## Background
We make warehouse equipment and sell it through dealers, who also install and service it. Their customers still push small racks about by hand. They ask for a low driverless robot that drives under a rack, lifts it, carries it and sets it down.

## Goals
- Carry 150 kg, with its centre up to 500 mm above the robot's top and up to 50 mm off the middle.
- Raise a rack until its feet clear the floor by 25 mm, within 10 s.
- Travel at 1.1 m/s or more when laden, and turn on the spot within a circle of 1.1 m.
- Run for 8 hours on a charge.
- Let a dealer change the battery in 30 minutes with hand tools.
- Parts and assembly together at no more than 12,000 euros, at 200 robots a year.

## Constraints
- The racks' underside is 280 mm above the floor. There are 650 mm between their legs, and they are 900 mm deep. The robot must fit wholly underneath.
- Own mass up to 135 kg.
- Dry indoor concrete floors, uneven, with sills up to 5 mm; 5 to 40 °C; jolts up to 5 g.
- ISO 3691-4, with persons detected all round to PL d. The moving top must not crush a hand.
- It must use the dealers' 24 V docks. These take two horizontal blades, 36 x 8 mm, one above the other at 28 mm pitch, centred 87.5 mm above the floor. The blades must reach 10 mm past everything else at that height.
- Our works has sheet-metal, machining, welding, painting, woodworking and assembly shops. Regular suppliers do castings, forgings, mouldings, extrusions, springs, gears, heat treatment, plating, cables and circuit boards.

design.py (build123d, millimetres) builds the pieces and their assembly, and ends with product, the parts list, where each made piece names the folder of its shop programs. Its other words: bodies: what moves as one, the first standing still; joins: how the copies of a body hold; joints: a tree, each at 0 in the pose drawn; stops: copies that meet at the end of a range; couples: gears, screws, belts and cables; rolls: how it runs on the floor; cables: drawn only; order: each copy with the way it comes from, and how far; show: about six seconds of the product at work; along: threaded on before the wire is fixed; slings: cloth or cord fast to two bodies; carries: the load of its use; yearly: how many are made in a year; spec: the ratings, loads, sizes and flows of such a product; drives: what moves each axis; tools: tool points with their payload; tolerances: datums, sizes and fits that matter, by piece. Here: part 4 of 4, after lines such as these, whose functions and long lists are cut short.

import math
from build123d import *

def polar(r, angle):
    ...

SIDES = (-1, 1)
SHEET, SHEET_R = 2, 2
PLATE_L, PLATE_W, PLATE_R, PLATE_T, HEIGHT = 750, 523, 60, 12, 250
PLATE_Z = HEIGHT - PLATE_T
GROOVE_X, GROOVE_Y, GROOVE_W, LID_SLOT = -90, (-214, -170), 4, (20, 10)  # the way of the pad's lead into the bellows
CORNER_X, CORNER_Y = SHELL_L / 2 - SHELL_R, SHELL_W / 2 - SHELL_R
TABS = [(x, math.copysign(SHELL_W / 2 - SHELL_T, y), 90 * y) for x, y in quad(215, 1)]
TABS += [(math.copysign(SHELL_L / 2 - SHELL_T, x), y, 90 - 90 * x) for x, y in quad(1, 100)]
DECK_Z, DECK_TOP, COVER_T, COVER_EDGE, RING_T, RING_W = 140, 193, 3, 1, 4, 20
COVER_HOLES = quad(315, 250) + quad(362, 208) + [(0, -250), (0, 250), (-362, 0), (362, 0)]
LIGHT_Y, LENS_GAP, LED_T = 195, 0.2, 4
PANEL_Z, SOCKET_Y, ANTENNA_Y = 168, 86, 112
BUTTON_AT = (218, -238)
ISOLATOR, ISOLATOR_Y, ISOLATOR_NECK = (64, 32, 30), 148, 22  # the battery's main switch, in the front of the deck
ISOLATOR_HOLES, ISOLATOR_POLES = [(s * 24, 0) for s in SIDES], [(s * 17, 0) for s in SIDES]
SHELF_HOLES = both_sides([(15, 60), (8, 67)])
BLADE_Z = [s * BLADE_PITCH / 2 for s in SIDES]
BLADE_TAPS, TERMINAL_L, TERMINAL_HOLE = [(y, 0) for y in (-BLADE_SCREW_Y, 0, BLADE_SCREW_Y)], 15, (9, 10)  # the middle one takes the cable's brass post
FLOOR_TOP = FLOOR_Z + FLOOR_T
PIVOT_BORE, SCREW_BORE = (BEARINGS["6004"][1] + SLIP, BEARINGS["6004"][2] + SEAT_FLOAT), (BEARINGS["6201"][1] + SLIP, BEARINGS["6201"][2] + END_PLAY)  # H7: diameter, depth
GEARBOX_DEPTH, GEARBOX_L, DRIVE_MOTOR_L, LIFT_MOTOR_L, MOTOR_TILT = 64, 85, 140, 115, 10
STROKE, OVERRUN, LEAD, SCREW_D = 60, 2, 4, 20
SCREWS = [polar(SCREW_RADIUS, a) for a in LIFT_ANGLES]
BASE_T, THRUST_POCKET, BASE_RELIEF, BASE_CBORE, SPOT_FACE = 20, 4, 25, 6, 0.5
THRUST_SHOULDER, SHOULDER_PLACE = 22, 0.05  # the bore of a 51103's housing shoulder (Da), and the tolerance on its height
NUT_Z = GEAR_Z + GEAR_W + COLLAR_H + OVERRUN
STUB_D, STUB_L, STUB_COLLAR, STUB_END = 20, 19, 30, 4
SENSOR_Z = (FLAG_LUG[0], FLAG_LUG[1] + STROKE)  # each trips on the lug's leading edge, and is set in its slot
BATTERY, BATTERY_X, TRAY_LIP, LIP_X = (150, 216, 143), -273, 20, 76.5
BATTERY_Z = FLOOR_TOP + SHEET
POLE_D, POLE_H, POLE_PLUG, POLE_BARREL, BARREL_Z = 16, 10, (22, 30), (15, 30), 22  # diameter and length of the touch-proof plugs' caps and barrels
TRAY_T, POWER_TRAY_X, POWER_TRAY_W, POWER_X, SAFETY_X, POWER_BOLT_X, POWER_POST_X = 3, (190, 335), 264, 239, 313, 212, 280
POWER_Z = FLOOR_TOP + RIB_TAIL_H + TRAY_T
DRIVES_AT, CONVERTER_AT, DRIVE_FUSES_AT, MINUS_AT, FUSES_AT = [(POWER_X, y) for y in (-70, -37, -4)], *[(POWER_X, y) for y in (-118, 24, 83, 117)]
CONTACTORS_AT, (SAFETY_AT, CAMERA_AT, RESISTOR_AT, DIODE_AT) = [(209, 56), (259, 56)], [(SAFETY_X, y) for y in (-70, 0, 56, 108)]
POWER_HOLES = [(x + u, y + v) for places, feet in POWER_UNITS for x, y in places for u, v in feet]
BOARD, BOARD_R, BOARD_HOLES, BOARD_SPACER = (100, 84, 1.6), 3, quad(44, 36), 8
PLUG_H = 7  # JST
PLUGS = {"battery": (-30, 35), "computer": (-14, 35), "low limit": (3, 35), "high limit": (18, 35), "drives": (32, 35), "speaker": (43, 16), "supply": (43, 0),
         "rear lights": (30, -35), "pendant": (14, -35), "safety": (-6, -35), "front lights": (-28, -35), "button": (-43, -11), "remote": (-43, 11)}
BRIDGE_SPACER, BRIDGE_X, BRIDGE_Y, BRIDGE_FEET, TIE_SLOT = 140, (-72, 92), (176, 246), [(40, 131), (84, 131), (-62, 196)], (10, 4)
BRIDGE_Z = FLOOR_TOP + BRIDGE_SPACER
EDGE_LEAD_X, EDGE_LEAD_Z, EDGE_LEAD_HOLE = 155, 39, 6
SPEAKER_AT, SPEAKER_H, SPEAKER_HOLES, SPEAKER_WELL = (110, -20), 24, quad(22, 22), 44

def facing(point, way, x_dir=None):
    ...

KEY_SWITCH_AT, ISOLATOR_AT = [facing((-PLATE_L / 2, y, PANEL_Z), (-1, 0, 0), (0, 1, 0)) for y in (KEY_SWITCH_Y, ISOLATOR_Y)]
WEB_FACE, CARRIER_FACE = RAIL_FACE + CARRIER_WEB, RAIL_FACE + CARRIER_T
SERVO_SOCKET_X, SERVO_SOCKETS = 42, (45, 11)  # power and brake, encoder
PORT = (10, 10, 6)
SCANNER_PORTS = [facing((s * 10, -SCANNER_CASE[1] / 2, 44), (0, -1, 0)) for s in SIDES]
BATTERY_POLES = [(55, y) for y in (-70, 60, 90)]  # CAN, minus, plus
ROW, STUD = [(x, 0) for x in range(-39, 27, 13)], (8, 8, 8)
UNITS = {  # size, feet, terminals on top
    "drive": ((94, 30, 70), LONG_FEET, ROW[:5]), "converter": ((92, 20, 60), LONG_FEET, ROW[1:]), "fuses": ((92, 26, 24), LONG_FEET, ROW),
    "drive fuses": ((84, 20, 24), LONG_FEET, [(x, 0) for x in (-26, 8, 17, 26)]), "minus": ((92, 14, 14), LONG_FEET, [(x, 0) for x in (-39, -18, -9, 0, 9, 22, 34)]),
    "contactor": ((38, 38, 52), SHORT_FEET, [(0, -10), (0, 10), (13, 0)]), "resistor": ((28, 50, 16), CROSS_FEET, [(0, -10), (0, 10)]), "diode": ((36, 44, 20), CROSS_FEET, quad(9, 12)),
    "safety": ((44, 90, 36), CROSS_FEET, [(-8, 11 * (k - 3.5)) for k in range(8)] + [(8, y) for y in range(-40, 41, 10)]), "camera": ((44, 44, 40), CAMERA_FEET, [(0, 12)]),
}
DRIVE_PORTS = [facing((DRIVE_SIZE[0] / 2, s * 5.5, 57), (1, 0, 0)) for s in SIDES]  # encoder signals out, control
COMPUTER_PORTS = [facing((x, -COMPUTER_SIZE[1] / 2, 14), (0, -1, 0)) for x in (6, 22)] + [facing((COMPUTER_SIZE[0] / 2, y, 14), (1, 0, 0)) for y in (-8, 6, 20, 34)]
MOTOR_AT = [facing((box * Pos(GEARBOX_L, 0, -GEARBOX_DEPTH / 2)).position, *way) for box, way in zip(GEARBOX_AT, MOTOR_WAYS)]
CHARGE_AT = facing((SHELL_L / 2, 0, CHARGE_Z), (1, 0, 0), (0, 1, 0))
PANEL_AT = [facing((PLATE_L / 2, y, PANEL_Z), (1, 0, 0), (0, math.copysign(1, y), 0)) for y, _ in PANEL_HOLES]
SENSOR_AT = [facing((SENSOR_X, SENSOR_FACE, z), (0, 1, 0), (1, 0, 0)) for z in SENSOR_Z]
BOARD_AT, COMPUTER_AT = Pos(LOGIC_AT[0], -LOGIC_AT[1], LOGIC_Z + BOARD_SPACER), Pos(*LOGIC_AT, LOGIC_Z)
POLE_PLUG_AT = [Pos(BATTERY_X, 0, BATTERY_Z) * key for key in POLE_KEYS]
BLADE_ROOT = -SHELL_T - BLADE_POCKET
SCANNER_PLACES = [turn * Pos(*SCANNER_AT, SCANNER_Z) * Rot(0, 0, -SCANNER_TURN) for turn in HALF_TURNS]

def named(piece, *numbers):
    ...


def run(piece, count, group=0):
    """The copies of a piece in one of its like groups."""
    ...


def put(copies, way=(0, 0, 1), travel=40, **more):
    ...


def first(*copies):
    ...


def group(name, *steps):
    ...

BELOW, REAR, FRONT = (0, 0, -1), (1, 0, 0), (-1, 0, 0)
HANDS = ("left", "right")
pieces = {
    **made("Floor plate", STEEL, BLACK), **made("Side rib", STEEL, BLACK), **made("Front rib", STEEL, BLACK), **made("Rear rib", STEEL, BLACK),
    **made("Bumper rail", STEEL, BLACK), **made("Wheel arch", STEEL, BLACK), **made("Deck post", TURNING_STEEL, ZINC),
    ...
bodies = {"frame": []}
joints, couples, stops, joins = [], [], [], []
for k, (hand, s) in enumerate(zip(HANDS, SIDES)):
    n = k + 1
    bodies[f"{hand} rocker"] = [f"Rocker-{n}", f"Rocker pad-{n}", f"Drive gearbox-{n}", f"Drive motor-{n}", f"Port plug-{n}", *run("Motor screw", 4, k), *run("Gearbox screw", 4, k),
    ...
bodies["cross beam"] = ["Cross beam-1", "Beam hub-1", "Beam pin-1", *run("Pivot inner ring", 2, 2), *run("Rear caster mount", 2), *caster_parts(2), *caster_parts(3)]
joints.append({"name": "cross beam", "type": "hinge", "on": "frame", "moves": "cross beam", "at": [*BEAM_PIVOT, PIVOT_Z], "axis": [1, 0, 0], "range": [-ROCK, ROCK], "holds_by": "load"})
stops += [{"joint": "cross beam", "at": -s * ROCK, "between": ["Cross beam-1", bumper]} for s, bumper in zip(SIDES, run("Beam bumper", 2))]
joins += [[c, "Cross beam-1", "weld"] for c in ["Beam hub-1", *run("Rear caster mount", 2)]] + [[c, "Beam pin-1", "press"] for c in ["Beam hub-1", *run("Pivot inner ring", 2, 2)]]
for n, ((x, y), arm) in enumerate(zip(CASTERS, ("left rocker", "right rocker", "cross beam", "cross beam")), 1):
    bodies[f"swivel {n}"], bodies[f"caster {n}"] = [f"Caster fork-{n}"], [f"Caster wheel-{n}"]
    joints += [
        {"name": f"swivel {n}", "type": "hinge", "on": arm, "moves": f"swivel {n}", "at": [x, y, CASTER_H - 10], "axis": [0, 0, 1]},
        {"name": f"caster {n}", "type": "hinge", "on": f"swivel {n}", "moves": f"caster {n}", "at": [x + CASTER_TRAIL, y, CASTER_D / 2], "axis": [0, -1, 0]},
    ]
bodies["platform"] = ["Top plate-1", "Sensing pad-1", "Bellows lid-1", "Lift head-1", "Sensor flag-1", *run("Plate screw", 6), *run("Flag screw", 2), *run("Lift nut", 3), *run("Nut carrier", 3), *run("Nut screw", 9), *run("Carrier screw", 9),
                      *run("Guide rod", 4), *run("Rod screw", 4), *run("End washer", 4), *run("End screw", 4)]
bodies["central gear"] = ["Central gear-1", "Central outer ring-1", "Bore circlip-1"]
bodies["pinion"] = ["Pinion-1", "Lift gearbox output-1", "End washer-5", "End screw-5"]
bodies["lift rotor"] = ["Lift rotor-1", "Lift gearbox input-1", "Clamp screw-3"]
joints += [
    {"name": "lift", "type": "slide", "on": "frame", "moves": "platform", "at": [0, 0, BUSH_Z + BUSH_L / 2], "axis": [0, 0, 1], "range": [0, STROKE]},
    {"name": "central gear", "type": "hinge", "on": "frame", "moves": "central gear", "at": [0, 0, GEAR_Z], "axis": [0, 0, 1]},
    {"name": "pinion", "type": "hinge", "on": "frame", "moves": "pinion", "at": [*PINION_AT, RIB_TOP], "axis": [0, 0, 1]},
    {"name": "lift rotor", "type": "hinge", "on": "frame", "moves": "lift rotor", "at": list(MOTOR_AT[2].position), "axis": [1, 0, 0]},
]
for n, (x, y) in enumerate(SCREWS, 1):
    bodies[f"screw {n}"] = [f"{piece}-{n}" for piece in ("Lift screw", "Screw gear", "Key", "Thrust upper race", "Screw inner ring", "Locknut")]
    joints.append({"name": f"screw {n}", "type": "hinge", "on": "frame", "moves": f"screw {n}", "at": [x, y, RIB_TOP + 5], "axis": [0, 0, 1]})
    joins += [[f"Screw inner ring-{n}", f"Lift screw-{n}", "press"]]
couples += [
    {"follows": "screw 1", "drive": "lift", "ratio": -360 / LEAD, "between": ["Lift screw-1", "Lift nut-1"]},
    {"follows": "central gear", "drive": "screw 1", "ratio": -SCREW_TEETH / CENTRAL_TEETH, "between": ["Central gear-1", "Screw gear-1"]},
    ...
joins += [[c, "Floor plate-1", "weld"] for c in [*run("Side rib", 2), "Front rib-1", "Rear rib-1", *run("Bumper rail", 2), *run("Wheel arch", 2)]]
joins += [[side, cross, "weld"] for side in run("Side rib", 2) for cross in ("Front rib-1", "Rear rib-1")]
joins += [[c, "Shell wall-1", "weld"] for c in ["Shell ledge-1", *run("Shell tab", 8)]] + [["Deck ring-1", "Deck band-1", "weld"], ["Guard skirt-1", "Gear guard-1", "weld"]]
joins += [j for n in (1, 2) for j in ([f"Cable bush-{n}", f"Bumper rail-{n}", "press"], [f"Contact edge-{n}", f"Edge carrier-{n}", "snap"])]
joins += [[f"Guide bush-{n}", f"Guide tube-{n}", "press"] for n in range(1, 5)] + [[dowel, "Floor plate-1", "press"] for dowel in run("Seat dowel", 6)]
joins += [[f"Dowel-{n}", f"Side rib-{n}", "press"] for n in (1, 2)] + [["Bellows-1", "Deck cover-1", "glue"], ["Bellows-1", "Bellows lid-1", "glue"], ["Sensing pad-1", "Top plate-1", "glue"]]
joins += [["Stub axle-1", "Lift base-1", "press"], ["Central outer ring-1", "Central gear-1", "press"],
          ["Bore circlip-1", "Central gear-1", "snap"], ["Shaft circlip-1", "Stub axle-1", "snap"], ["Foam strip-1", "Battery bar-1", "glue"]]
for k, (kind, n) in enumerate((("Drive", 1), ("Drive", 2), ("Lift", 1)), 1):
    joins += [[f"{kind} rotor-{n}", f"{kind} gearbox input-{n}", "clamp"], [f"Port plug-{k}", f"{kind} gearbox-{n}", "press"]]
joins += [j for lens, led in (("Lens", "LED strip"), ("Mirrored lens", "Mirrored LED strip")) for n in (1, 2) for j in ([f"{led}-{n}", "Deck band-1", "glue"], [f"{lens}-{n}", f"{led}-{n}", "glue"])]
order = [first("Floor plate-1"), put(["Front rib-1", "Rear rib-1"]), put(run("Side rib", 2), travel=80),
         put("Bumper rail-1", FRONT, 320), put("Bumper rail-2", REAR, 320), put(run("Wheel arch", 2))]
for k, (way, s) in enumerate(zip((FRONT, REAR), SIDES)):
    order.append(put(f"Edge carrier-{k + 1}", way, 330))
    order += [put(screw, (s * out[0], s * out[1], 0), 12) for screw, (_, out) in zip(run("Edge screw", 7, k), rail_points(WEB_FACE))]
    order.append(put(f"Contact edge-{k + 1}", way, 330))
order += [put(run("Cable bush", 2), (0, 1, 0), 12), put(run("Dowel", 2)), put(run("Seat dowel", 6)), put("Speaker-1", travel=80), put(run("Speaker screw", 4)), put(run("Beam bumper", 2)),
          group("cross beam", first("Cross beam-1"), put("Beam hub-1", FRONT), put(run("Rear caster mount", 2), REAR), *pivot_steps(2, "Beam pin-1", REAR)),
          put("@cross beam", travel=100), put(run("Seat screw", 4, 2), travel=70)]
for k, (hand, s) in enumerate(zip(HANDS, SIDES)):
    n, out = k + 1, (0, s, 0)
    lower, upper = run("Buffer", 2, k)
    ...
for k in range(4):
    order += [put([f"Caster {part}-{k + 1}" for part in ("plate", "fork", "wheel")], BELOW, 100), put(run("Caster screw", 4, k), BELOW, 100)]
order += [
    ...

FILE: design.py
    group("lift", first("Lift base-1"), put("Stub axle-1"),
          put("@gearmotor 3", BELOW, 50), put(run("Gearbox screw", 4, 2)), put("@central gear"), put("Shaft circlip-1"), put("Pinion-1"), put("End washer-5"), put("End screw-5"),
          # Threads are cut in step with the screws' keyways and the nuts' holes: meshed on their timing pins, the three nuts stand level.
          *[step for n, (x, y) in enumerate(SCREWS, 1)
            for step in (put([f"Thrust lower race-{n}", f"Thrust upper race-{n}"]), put(f"@screw {n}", travel=60), put(f"@nut {n}", travel=92, lead=LEAD, at=[x, y, NUT_Z]))],
          *[put([f"Screw inner ring-{n}", f"Screw outer ring-{n}"], BELOW) for n in (1, 2, 3)], put(run("Locknut", 3), BELOW),
          put("Sensor stand-1"), put(run("Stand screw", 2)), put(run("Limit sensor", 2), (0, -1, 0)), put(named("Sensor nut", 1, 3), (0, 1, 0), 22), put(named("Sensor nut", 2, 4), (0, -1, 0), 30),
          *[put(f"@guide {n}") for n in range(1, 5)], put(run("Tube screw", 12), travel=110),
          put(run("Guard spacer", 3)), put("@guard", travel=130), put(run("Guard screw", 3)),
          put("@head", travel=110), put(run("Carrier screw", 9) + run("Rod screw", 4))),
    put("@lift", travel=160), put(run("Base screw", 6), travel=130),
    put(run("Tray spacer", 6) + run("Power spacer", 2), travel=120), put(run("Shell spacer", 8), travel=160),
    *[group(f"blade {n}", first(f"Charge blade-{n}"), put(f"Blade post-{n}", FRONT)) for n in (1, 2)],
    group("blades", first("Insulator-1"), put("@blade 1", REAR), put("@blade 2", REAR), put(run("Blade screw", 4) + run("Lug screw", 2), FRONT)),
    group("shell", first("Shell wall-1"), *[put(f"Shell tab-{n}", (*polar(-1, a), 0)) for n, (_, _, a) in enumerate(TABS, 1)], put("Shell ledge-1"),
          put("@blades", FRONT), put("Charge plate-1", REAR), put(run("Charge screw", 4), REAR)),
    put("@shell", travel=200), put(run("Shell screw", 8), travel=140),
    *[group(f"scanner {k + 1}", first(f"Scanner shelf-{k + 1}"), put(f"Scanner-{k + 1}"), put(run("Scanner screw", 4, k), BELOW)) for k in (0, 1)],
    group("deck", first("Deck band-1"), put("Deck ring-1"),
          *[step for lens, led, hand in (("Lens", "LED strip", 1), ("Mirrored lens", "Mirrored LED strip", -1)) for n, s in enumerate(SIDES, 1)
            for step in (put(f"{led}-{n}", BELOW), put(f"{lens}-{n}", (s, s * hand, 0), 20))],
          put(["Stop switch-1", "Stop knob-1"], REAR, 50), put("Stop nut-1", FRONT), put(["Panel socket-1", "Charger socket-1"], REAR), put(run("Socket nut", 2), FRONT), put(run("Socket cap", 2), REAR),
          put(run("Antenna jack", 2), REAR), put(run("Jack nut", 2), FRONT), put(run("Antenna", 2), REAR), put("Key switch-1", FRONT, 50), put("Key switch nut-1", REAR),
          put(["Isolator-1", "Isolator knob-1"], REAR), put(run("Isolator screw", 2), FRONT),
          put("@scanner 1", BELOW, 100), put("@scanner 2", BELOW, 100), put(run("Shelf screw", 2 * len(SHELF_HOLES)), BELOW, 50)),
    put("@deck", travel=110), put(run("Deck screw", 4)),
    # Battery and trays go in through the open deck, so they are changed with only plate and cover off.
    group("power tray", first("Power tray-1"),
          put([*run("Servo drive", 3), *run("Contactor", 2), "Converter-1", "Main fuse-1", "Drive fuse-1", "Precharge resistor-1", "Charge diode-1", "Minus post-1", "Safety controller-1", "Floor camera-1"]),
          put(run("Unit screw", len(POWER_HOLES)), BELOW)),
    group("board tray", first("Logic tray-1"), put(run("Board spacer", 4)), put(run("Board screw", 4), BELOW), put("Control board-1"), put(run("Board screw", 4, 1))),
    group("computer tray", first("Logic tray-2"), put("Computer-1"), put(run("Computer screw", 4), BELOW)),
    put("@power tray", travel=140), put("@board tray", travel=90), put("@computer tray", travel=90), put(run("Tray screw", 10)),
    group("bar", first("Battery bar-1"), put("Foam strip-1", BELOW)), put(["Battery-1", *run("Battery plug", 2)], travel=200), put("@bar"), put(run("Bar screw", 2)),
    group("cover", first("Deck cover-1"), put("Power button-1"), put("Button nut-1", BELOW), put("Bellows-1"), put("Bellows lid-1")), put("@cover", travel=80), put(run("Cover screw", len(COVER_HOLES))),
    group("plate", first("Top plate-1"), put("Sensing pad-1", BELOW)), put("@plate"), put(run("Plate screw", 6)),
]


# ---------------------------------------------------------------- harness
RED, DARK, ORANGE, GREEN, VIOLET, PALE = (f"{colour} rubber" for colour in ("#b3261e", "black", "#e07a1f", "#2e7d4f", "#6a3d9a", "#8a8d91"))
BEND, LOW, MIDDLE, HIGH = 3.1, 185, 204, 215  # bend radius over diameter; levels under the deck and under the hood
RISER_X, CROSS_X = 183, -191  # the gaps behind and in front of the lift


def lead(d, finish, *corners, into="frame"):
    """A cable through its corners, which it rounds; into a moving body its last bend hangs free."""
    points = [Vector(c) for c in corners]
    ways = [(b - a).normalized() for a, b in zip(points, points[1:])]
    through = [(points[0], ways[0])]
    for corner, before, after in zip(points[1:], ways, ways[1:]):
        setback = BEND * d * math.tan(math.radians(before.get_angle(after) / 2))
        bend = [(corner - before * setback, before), (corner + after * setback, after)]
        through += [(p, way) for p, way in bend if setback > 0.2 and min((p - through[-1][0]).length, (p - points[-1]).length) > 0.3]
    if into != "frame":
        del through[-2:]
    return {"d": d, "finish": finish, "through": [["frame", list(p), list(way)] for p, way in through] + [[into, list(points[-1]), list(ways[-1])]]}


def over(point, z):
    return point[0], point[1], z


def loop(d, finish, start, end, z, *via, **words):
    """Up from one terminal, across at level z, and down into the other."""
    return lead(d, finish, start, over(start, z), *[(*p, z)[:3] for p in via], over(end, z), end, **words)


def to_platform(cable, *corners):
    """A cable that runs on through corners on the platform; the span between the two hangs slack."""
    riding = lead(cable["d"], cable["finish"], *corners)["through"]
    return {**cable, "through": cable["through"] + [["platform", point, way] for _, point, way in riding]}


def twin(*corners):
    """A red and a black core side by side."""
    return [lead(1.5, finish, *[Vector(c) + Vector(s, s, s) * 0.55 for c in corners]) for s, finish in zip(SIDES, (RED, DARK))]


def lane(y, d):
    """Where a cable is tied on a bridge, from front to rear."""
    return [(x - 12 * s, y, BRIDGE_Z + TRAY_T + d / 2) for x, s in zip(BRIDGE_X, SIDES)]


def port(place, depth=PORT[2], run_out=20):
    """A socket's mouth, and the point to which its cable runs straight."""
    return [tuple((place * Pos(0, 0, depth + way)).position) for way in (0, math.copysign(run_out, depth))]


def terminals(at, kind):
    size, _, places = UNITS[kind]
    return [(at[0] + u, at[1] + v, POWER_Z + size[2] + STUD[2]) for u, v in places]


def servo_socket(k, which, length):
    return tuple((MOTOR_AT[k] * Pos(SERVO_SOCKET_X, 0, SERVO_SOCKETS[which] - length)).position)


BMS = (BATTERY_X + BATTERY_POLES[0][0], BATTERY_POLES[0][1], BATTERY_Z + BATTERY[2] + POLE_H)
MINUS, PLUS = [port(plug * facing((0, 0, BARREL_Z), (1, 0, 0)), POLE_BARREL[1], run_out) for plug, run_out in zip(POLE_PLUG_AT, (30, 22))]

ISOLATOR_IN, ISOLATOR_OUT = [port(ISOLATOR_AT * Pos(*pole), -SHEET - ISOLATOR[2] - POLE_H, 55) for pole in ISOLATOR_POLES]
PLUG = {name: tuple((BOARD_AT * Pos(x, y, BOARD[2] + PLUG_H)).position) for name, (x, y) in PLUGS.items()}
POWER_OUT, ENCODER_IN, CAN, DRIVE_MINUS, DRIVE_PLUS = zip(*[terminals(at, "drive") for at in DRIVES_AT])  # each: left, lift, right
CAN_IN, CAN_OUT = [[(x, y + 4 * s, z) for x, y, z in CAN] for s in SIDES]
SPEED, CONTROL = [[port(Pos(*at, POWER_Z) * place, run_out=13) for at in DRIVES_AT] for place in DRIVE_PORTS]
BOARD_OUT, LOGIC_MINUS, LOGIC_PLUS, REMOTE, SAFETY_OUT = terminals(CONVERTER_AT, "converter")
FUSE_IN, FUSE_DRIVES, FUSE_LOGIC, FUSE_BRAKES, FUSE_SOCKET, FUSE_BLADE = terminals(FUSES_AT, "fuses")
BRANCH_IN, *BRANCH = terminals(DRIVE_FUSES_AT, "drive fuses")
POST_BATTERY, POST_LOGIC, *POST_DRIVES, POST_SOCKET, POST_BLADE = terminals(MINUS_AT, "minus")
LINK, MAIN, COIL = zip(*[terminals(at, "contactor") for at in CONTACTORS_AT])
RESISTOR, (CAMERA_OUT,) = terminals(RESISTOR_AT, "resistor"), terminals(CAMERA_AT, "camera")
BLADE_DIODE_OUT, SOCKET_DIODE_OUT, BLADE_DIODE_IN, SOCKET_DIODE_IN = terminals(DIODE_AT, "diode")
SAFE = dict(zip(("supply", "status", "contactor 1", "left speed", "drive 1", "contactor 2", "right speed", "drive 2",
                 "rear edge", "front edge", "pad", "key", "front field", "rear field", "brake feed", "stop", "drive 3"), terminals(SAFETY_AT, "safety")))
BLADE_MINUS, BLADE_PLUS = [port(CHARGE_AT * Pos(0, z, 0), BLADE_ROOT - TERMINAL_L - 4, run_out) for z, run_out in zip(BLADE_Z, (17, 17))]
COMPUTER = [port(COMPUTER_AT * place, run_out=18) for place in COMPUTER_PORTS]
(FRONT_FIELD, FRONT_DATA), (REAR_DATA, REAR_FIELD) = [[port(scanner * place, run_out=18) for place in SCANNER_PORTS] for scanner in SCANNER_PLACES]
LIFT_POWER, LIFT_ENCODER = [servo_socket(2, which, LIFT_MOTOR_L) for which in (0, 1)]
BUTTON_END = (*BUTTON_AT, DECK_TOP - 20)
PAD_LEAD = [(GROOVE_X + 30, GROOVE_Y[1] - 8, 190), (GROOVE_X, GROOVE_Y[1], 190), *[(GROOVE_X, y, PLATE_Z + GROOVE_W / 2) for y in GROOVE_Y[::-1]]]
LED_IN, LED_OUT = (291, PLATE_W / 2 - SHEET - LED_T / 2, 171), (PLATE_L / 2 - SHEET - LED_T / 2, LIGHT_Y - 3, 157)
LED_LINK = [(s * y, z) for s in SIDES for y, z in [(180, 146), (186, LED_OUT[2]), LED_OUT[1:]][::s]]  # from the left strip to the right one, under the panel
EDGE_Y = -CORNER_Y - WEB_FACE
SOCKET_MINUS, SOCKET_PLUS = [port(PANEL_AT[2] * Pos(4 * s, 0, 0), -24, 16) for s in SIDES]


def towards(s, *points):
    """Points of the rear half, for the front (-1) or the rear (1)."""
    return [(s * x, y, z) for x, y, z in points]


def from_plug(name, level=LOW):
    return PLUG[name], over(PLUG[name], level)


def into_plug(name, level=LOW):
    return from_plug(name, level)[::-1]


def into_safety(name, level):
    return over(SAFE[name], level), SAFE[name]


def edge_lead(s, level):
    return towards(s, (EDGE_LEAD_X, EDGE_Y, EDGE_LEAD_Z), (EDGE_LEAD_X, -250, EDGE_LEAD_Z), (EDGE_LEAD_X, -250, level))


# Rails
#   battery  24 V, 60 A, 120 A for 10 s    LiFePO4 pack with BMS and its own 100 A fuse; plus through the isolator to the main fuse box, minus to the bar; 16 mm2 (d 8).
#                                          With the isolator off, all is dead but the pack's plus lead, which is touch-proof at both ends
#   drives   24 V, 44 A, 104 A for 3 s     80 A fuse, contactors 1 and 2 in series, 16 mm2; then a fuse (40, 20, 40 A) and a pair of 6 mm2 (d 5) to each drive.
#                                          Wheels and lift never run together. Contactor 1 closes first, and the resistor across 2 fills the drives at 2.6 A
#   logic    24 V, 5 A                     7.5 A fuse, 1.5 mm2, isolated converter; 1.2 A to the board, 2.4 A to the safety controller. The power button closes
#                                          its remote input, and the board's relay then holds it; the board lets go at a second press, or at a tenth of the charge
#   board    5 V, 0.3 A and 3.3 V, 0.2 A   step-down converter and regulator on the control board
#   pendant  24 V, 0.1 A                   from the board through a resettable fuse and a diode, to the left panel socket (five poles, one key)
#   release  24 V, 0.6 A                   3 A fuse, key switch, release inputs of drives 1 and 3; only looped through the safety controller's terminals
#   charge   29 V, 20 A                    upper blade, ideal diode, 30 A fuse, 6 mm2; the blades are dead off the dock, and charge a pack that is flat or shut down
#   socket   29 V, 15 A                    right panel socket (two poles, three keys), for a hand charger; ideal diode, 20 A fuse, 2.5 mm2 (d 4)
# Loads and inputs
#   left, right motor (22 A, 52 A peak) and brake (0.3 A)    servo drives 1 and 3, orange cable of 4 mm2 (d 11); encoders: same drives, green cable
#   lift motor (11 A, 17 A peak) and brake (0.3 A)           servo drive 2, orange cable of 1.5 mm2 (d 8); encoder: same drive, green cable
#   drives' logic, encoders, quick stop and STO              safety controller, a pale cable each; logic and encoders stay on at every stop
#   wheels' speed and direction                              encoder outputs of drives 1 and 3, green cables to the safety controller's speed monitor
#   scanners' supply (0.25 A each) and field inputs,         safety controller, in the pale cables. By speed, direction and the lift's limits it picks a field of 1.40 m
#   in three complementary pairs                             at 1.3 m/s, 0.60 m at 0.6 m/s, or for turning; the narrow field for racks and that of 0.35 m for the dock only under 0.3 m/s
#   scanners' OSSD pairs (PL d), contact edges               safety controller: quick stop on the motors at 1.0 m/s2, then after 1.5 s STO and brakes; the contactors stay shut
#   sensing pad under the plate                              safety controller, 8k2 input: the lift's STO and brake at once, within 0.5 mm; after a reset it may only rise
#   stop button, two NC contacts                             safety controller: the same ramp, then both contactors open until the key resets it
#   contactor coils (0.13 A) and mirror contacts             safety controller, which doesn't restart if one has stuck
#   key switch                                               "release" frees both wheel brakes with the drives in STO, also when the robot has shut down
#   drives, BMS, computer, pendant                           CAN from the board's plugs "drives", "battery", "computer", "pendant"; violet cable;
#                                                            the bus is ended on the board and in drive 3
#   limit sensors                                            board inputs "low limit", "high limit"; they end the stroke 2 before its hard stops
#   safety controller's state; limits and the wish to dock   board plug "safety"
#   power button, two NO contacts; converter's remote input  board plugs "button", "remote"; the button's lead has a loop, so the cover lifts 150 before it is unplugged
#   four LED strips, speaker                                 board outputs "front lights", "rear lights", "speaker"
#   scanners' data, floor camera, two antennas               ports of the computer, which also feeds the camera; there is no fan
# Cables end at their terminals without lugs, plugs or ties
cables = [
    # battery, drives and logic supply
    lead(8, RED, *PLUS, *ISOLATOR_IN[::-1]),
    lead(8, RED, *ISOLATOR_OUT, (-250, 172, 198), (-140, 176, 198), *lane(181, 8), (150, 160, 180), over(FUSE_IN, 180), FUSE_IN),
    lead(8, DARK, *MINUS, (-135, 165, 198), *lane(172, 8), (140, 140, 180), over(POST_BATTERY, 168), POST_BATTERY),
    loop(8, RED, FUSE_DRIVES, MAIN[0], 189),
    loop(8, RED, LINK[0], LINK[1], 189),
    loop(8, RED, MAIN[1], BRANCH_IN, 198),
    *[loop(5, RED, fuse, drive, level) for fuse, drive, level in zip(BRANCH, DRIVE_PLUS, (209, 203, 197))],
    *[loop(5, DARK, post, drive, level) for post, drive, level in zip(POST_DRIVES, DRIVE_MINUS, (218, 212, 206))],
    *[lead(3, RED, (x + STUD[0] / 2, y, z - STUD[2] / 2), over(end, z - STUD[2] / 2), end) for (x, y, z), end in zip((LINK[1], MAIN[1]), RESISTOR)],
    loop(3, RED, FUSE_LOGIC, LOGIC_PLUS, 227),
    loop(3, DARK, POST_LOGIC, LOGIC_MINUS, 223),
    lead(3, DARK, *from_plug("button", 183), (-216, -208, 180), (-216, -237, 180), (-130, -237, 180), *lane(-237, 3), (196, -237, 178), (196, -237, 95), over(BUTTON_END, 95), BUTTON_END),
    lead(3, DARK, *from_plug("remote", 183), (-211, -200, 180), (-211, -232, 180), (-130, -232, 180), *lane(-232, 3), (125, -231, 178), (REMOTE[0], -200, 160), (REMOTE[0], -180, 160), (REMOTE[0], -150, LOW), over(REMOTE, LOW), REMOTE),
    loop(4, PALE, BOARD_OUT, PLUG["supply"], LOW, (190, -140), (150, -150), (120, -188, 182), *lane(-188, 4)[::-1], (-120, -190)),
    # charging
    lead(5, RED, *BLADE_PLUS, (BLADE_PLUS[1][0], 70, BLADE_PLUS[1][2]), (BLADE_PLUS[1][0], 70, 148), over(BLADE_DIODE_IN, 148), BLADE_DIODE_IN),
    lead(5, DARK, *BLADE_MINUS, (BLADE_MINUS[1][0], 108, BLADE_MINUS[1][2]), (BLADE_MINUS[1][0], 108, 156), (300, 104, 156), over(POST_BLADE, 156), POST_BLADE),
    loop(5, RED, BLADE_DIODE_OUT, FUSE_BLADE, 149),
    lead(4, RED, *SOCKET_PLUS, over(SOCKET_DIODE_IN, PANEL_Z), SOCKET_DIODE_IN),
    loop(4, RED, SOCKET_DIODE_OUT, FUSE_SOCKET, 156),
    lead(4, DARK, *SOCKET_MINUS, over(POST_SOCKET, PANEL_Z), POST_SOCKET),
    # motors
    loop(11, ORANGE, POWER_OUT[0], servo_socket(0, 0, DRIVE_MOTOR_L), HIGH + 1, (184, -115), into="left rocker"),
    loop(5, GREEN, ENCODER_IN[0], servo_socket(0, 1, DRIVE_MOTOR_L), MIDDLE, (207, -100), into="left rocker"),
    loop(11, ORANGE, POWER_OUT[2], servo_socket(1, 0, DRIVE_MOTOR_L), HIGH + 1, (184, 115), into="right rocker"),
    loop(5, GREEN, ENCODER_IN[2], servo_socket(1, 1, DRIVE_MOTOR_L), 208, (207, 100), into="right rocker"),
    *[lead(d, finish, start, (start[0], y, z), (0, y, z), (100, y, 79), (RISER_X, y, 79), (RISER_X, y, level), over(socket, level), socket)
      for d, finish, start, y, z, level, socket in ((8, ORANGE, LIFT_POWER, -84, LIFT_POWER[2], 206, POWER_OUT[1]), (5, GREEN, LIFT_ENCODER, -68, 55, 228, ENCODER_IN[1]))],
    # safety controller
    loop(4, PALE, SAFETY_OUT, SAFE["supply"], 184),
    *[lead(4, PALE, *CONTROL[k], SAFE[f"drive {k + 1}"]) for k in (0, 1)],
    lead(4, PALE, CONTROL[2][0], (SAFE["drive 3"][0], *CONTROL[2][0][1:]), *into_safety("drive 3", CONTROL[2][0][2])),
    lead(4, GREEN, *SPEED[0], SAFE["left speed"]),
    lead(4, GREEN, *SPEED[2], (SAFE["right speed"][0], -26, 167), *into_safety("right speed", 167)),
    *[loop(3, PALE, COIL[k], SAFE[f"contactor {k + 1}"], level, (285, COIL[k][1] - 10 * k), (305, 20)) for k, level in enumerate((180, 174))],
    lead(4, PALE, *port(PANEL_AT[0], -36, 18), *into_safety("stop", 165)),
    loop(3, RED, FUSE_BRAKES, SAFE["brake feed"], 173, (321, 60)),
    lead(4, PALE, *REAR_FIELD, (310, 110, 177), (321, 50, 177), *into_safety("rear field", 177)),
    lead(4, PALE, *FRONT_FIELD, (-231, -204, LOW + 2), (-130, -204, LOW), *lane(-204, 4), (140, -204, 182), (321, -204, 179), *into_safety("front field", 180)),
    lead(4, PALE, *port(KEY_SWITCH_AT, -36), (-270, -125, PANEL_Z), (-120, -125, PANEL_Z), (-100, -166, 174), *lane(-166, 4), (100, -166, 178), (120, -180, 168), (150, -193, 172), (321, -193, 174), *into_safety("key", 174)),
    to_platform(lead(3, DARK, *into_safety("pad", 168)[::-1], (321, -198, 168), (140, -198, 166), (115, -182, 164), (100, -172, 177.5), (66, -172, 177.5), (52, -166, 186)), *PAD_LEAD),
    lead(3, DARK, *edge_lead(-1, 180), (-120, -242, 180), *lane(-242, 3), (112, -242, 177.5), (137, -236, 162), (321, -212, 162), *into_safety("front edge", 162)),
    lead(3, DARK, *edge_lead(1, 156), (200, -222, 156), (321, -210, 156), *into_safety("rear edge", 156)),
    lead(4, PALE, *from_plug("safety"), (-185, -209, LOW), (-130, -209, LOW), *lane(-209, 4), (140, -209, 182), (305, -209, LOW - 2), *into_safety("status", LOW + 2)),
    # control board
    loop(4, VIOLET, PLUG["battery"], BMS, MIDDLE),
    lead(4, VIOLET, *from_plug("drives"), (-120, -165, LOW), *lane(-178, 4), (130, -140, 194), (205, -100, 194), over(CAN_IN[0], 194), CAN_IN[0]),
    *[loop(4, VIOLET, CAN_OUT[k], CAN_IN[k + 1], 194) for k in (0, 1)],
    lead(4, VIOLET, *from_plug("computer", 196), (CROSS_X, -115, 196), (CROSS_X, 70, 196), *COMPUTER[1][::-1]),
    *[lead(3, DARK, *port(sensor, -45, 15), *rise, (x, -110, level), *into_plug(name, level))
      for sensor, name, x, rise, level in zip(SENSOR_AT, ("low limit", "high limit"), (-182, -178), ([(-178, -52, SENSOR_Z[0]), (-178, -52, 190)], [(-178, -52, SENSOR_Z[1])]), (190, SENSOR_Z[1]))],
    lead(3, PALE, (*SPEAKER_AT, FLOOR_TOP + SPEAKER_H), (*SPEAKER_AT, 79), (RISER_X, -52, 79), (RISER_X, -52, 186), (170, -62, 190), (170, -115, 186), (115, -180, 180),
         *lane(-183, 3)[::-1], (-120, -180, LOW), *into_plug("speaker")),
    lead(4, VIOLET, *port(PANEL_AT[1], -24, 18), (333, -150, 178), (333, -215, LOW), (140, -215, 182), *lane(-215, 4)[::-1], (-130, -215, LOW), *into_plug("pendant")),
    *twin(*from_plug("front lights", 182), *towards(-1, (262, -LED_IN[1], LED_IN[2]), (LED_IN[0], -LED_IN[1], LED_IN[2]))),
    *twin(*from_plug("rear lights", 182), (-130, -222, 182), *lane(-222, 3), (140, -221, 182), (240, -221, 180), (265, -LED_IN[1], LED_IN[2]), (LED_IN[0], -LED_IN[1], LED_IN[2])),
    *[core for s in SIDES for core in twin(*towards(s, *[(LED_OUT[0], y, z) for y, z in LED_LINK]))],
    # computer
    lead(5, GREEN, *FRONT_DATA, (-240, -132, 178), (CROSS_X, -132, 178), (CROSS_X, 80, 178), *COMPUTER[0][::-1]),
    lead(3, DARK, *COMPUTER[2], (-90, 202, 178), *lane(203, 3), (140, 202, 182), (226, 201, LOW), (234, 134, LOW), (338, 120, LOW), (338, -85, 182), *port(PANEL_AT[3], -12)[::-1]),
    lead(3, DARK, *COMPUTER[3], (-90, 208, 178), *lane(208, 3), (140, 207, 182), (231, 207, LOW), (240, 136, 168), (300, 136, 168), *port(PANEL_AT[4], -12)[::-1]),
    lead(4, GREEN, *COMPUTER[4], (-90, 215, 179), *lane(215, 4), (140, 215, 182), (236, 215, LOW), (236, 150, 160), (CAMERA_OUT[0], 80, 163), over(CAMERA_OUT, 164), CAMERA_OUT),
    lead(5, GREEN, *COMPUTER[5], (-90, 226, 180), *lane(226, 5), (140, 226, 182), (242, 226, 182), (242, 170, 176), *REAR_DATA[::-1]),
]
PAYLOAD = 150
product = {
    "name": "Lifting autonomous mobile robot, 150 kg",
    "yearly": 200,
    "pieces": pieces,
    "bodies": bodies,
    "joins": joins,
    "joints": joints,
    "stops": stops,
    "couples": couples,
    "slings": [["Bellows-1", "frame", "platform"]],
    "drives": [
        # 1.27 N m x 15 x 0.9 at 200 rpm, which is 1.3 m/s
        *[{"joint": f"{hand} wheel", "by": [f"Drive motor-{n}", f"Drive rotor-{n}"], "rated": 17, "peak": 40, "speed": 1200, "brake": True} for n, hand in enumerate(HANDS, 1)],
        # 0.64 N m x 10 x 45 / 17 on a lead of 4, at 0.25 overall efficiency; the screws turn at 113 rpm
        {"joint": "lift", "by": ["Lift motor-1", "Lift rotor-1"], "rated": 6000, "peak": 9000, "speed": 7.5, "brake": True},
    ],
    "tools": [{"on": "Top plate-1", "at": [0, 0, HEIGHT], "payload_kg": PAYLOAD}],
    "carries": [{"on": ["Top plate-1"], "newtons": round(PAYLOAD * 9.81)}],
    "rolls": {"along": [-1, 0, 0], "wheels": [[f"{hand} wheel", f"Tyre-{n}"] for n, hand in enumerate(HANDS, 1)] + [[f"caster {n}", f"Caster wheel-{n}"] for n in range(1, 5)]},
    "cables": cables,
    "order": order,
    # The two bearing shoulders of each lift screw set its end play; both are held from the base's top face, so the plate's thickness is no part of it
    "tolerances": {"Lift base": {"general": "ISO 2768-mK", "datums": [[STUB_D, 0, BASE_T], [STUB_D / 2, 0, BASE_T / 2]],
                                 "features": [{"at": [x + THRUST_SHOULDER / 2 + 2, y, z], "place": SHOULDER_PLACE} for x, y in SCREWS for z in (SCREW_BORE[1], BASE_T - THRUST_POCKET)]}},
    "show": [
        {"light": True, "seconds": 0.4},
        {"move": {"roll": 500}, "seconds": 1.4},
        {"move": {"lift": STROKE}, "seconds": 1.6},
        {"move": {"roll": 0}, "seconds": 1.4},
        {"move": {"lift": 0}, "seconds": 1.6},
    ],
    "spec": {"size": [None, 564, HEIGHT], "grams": 120000, "volts": 24, "run_hours": 8},
}
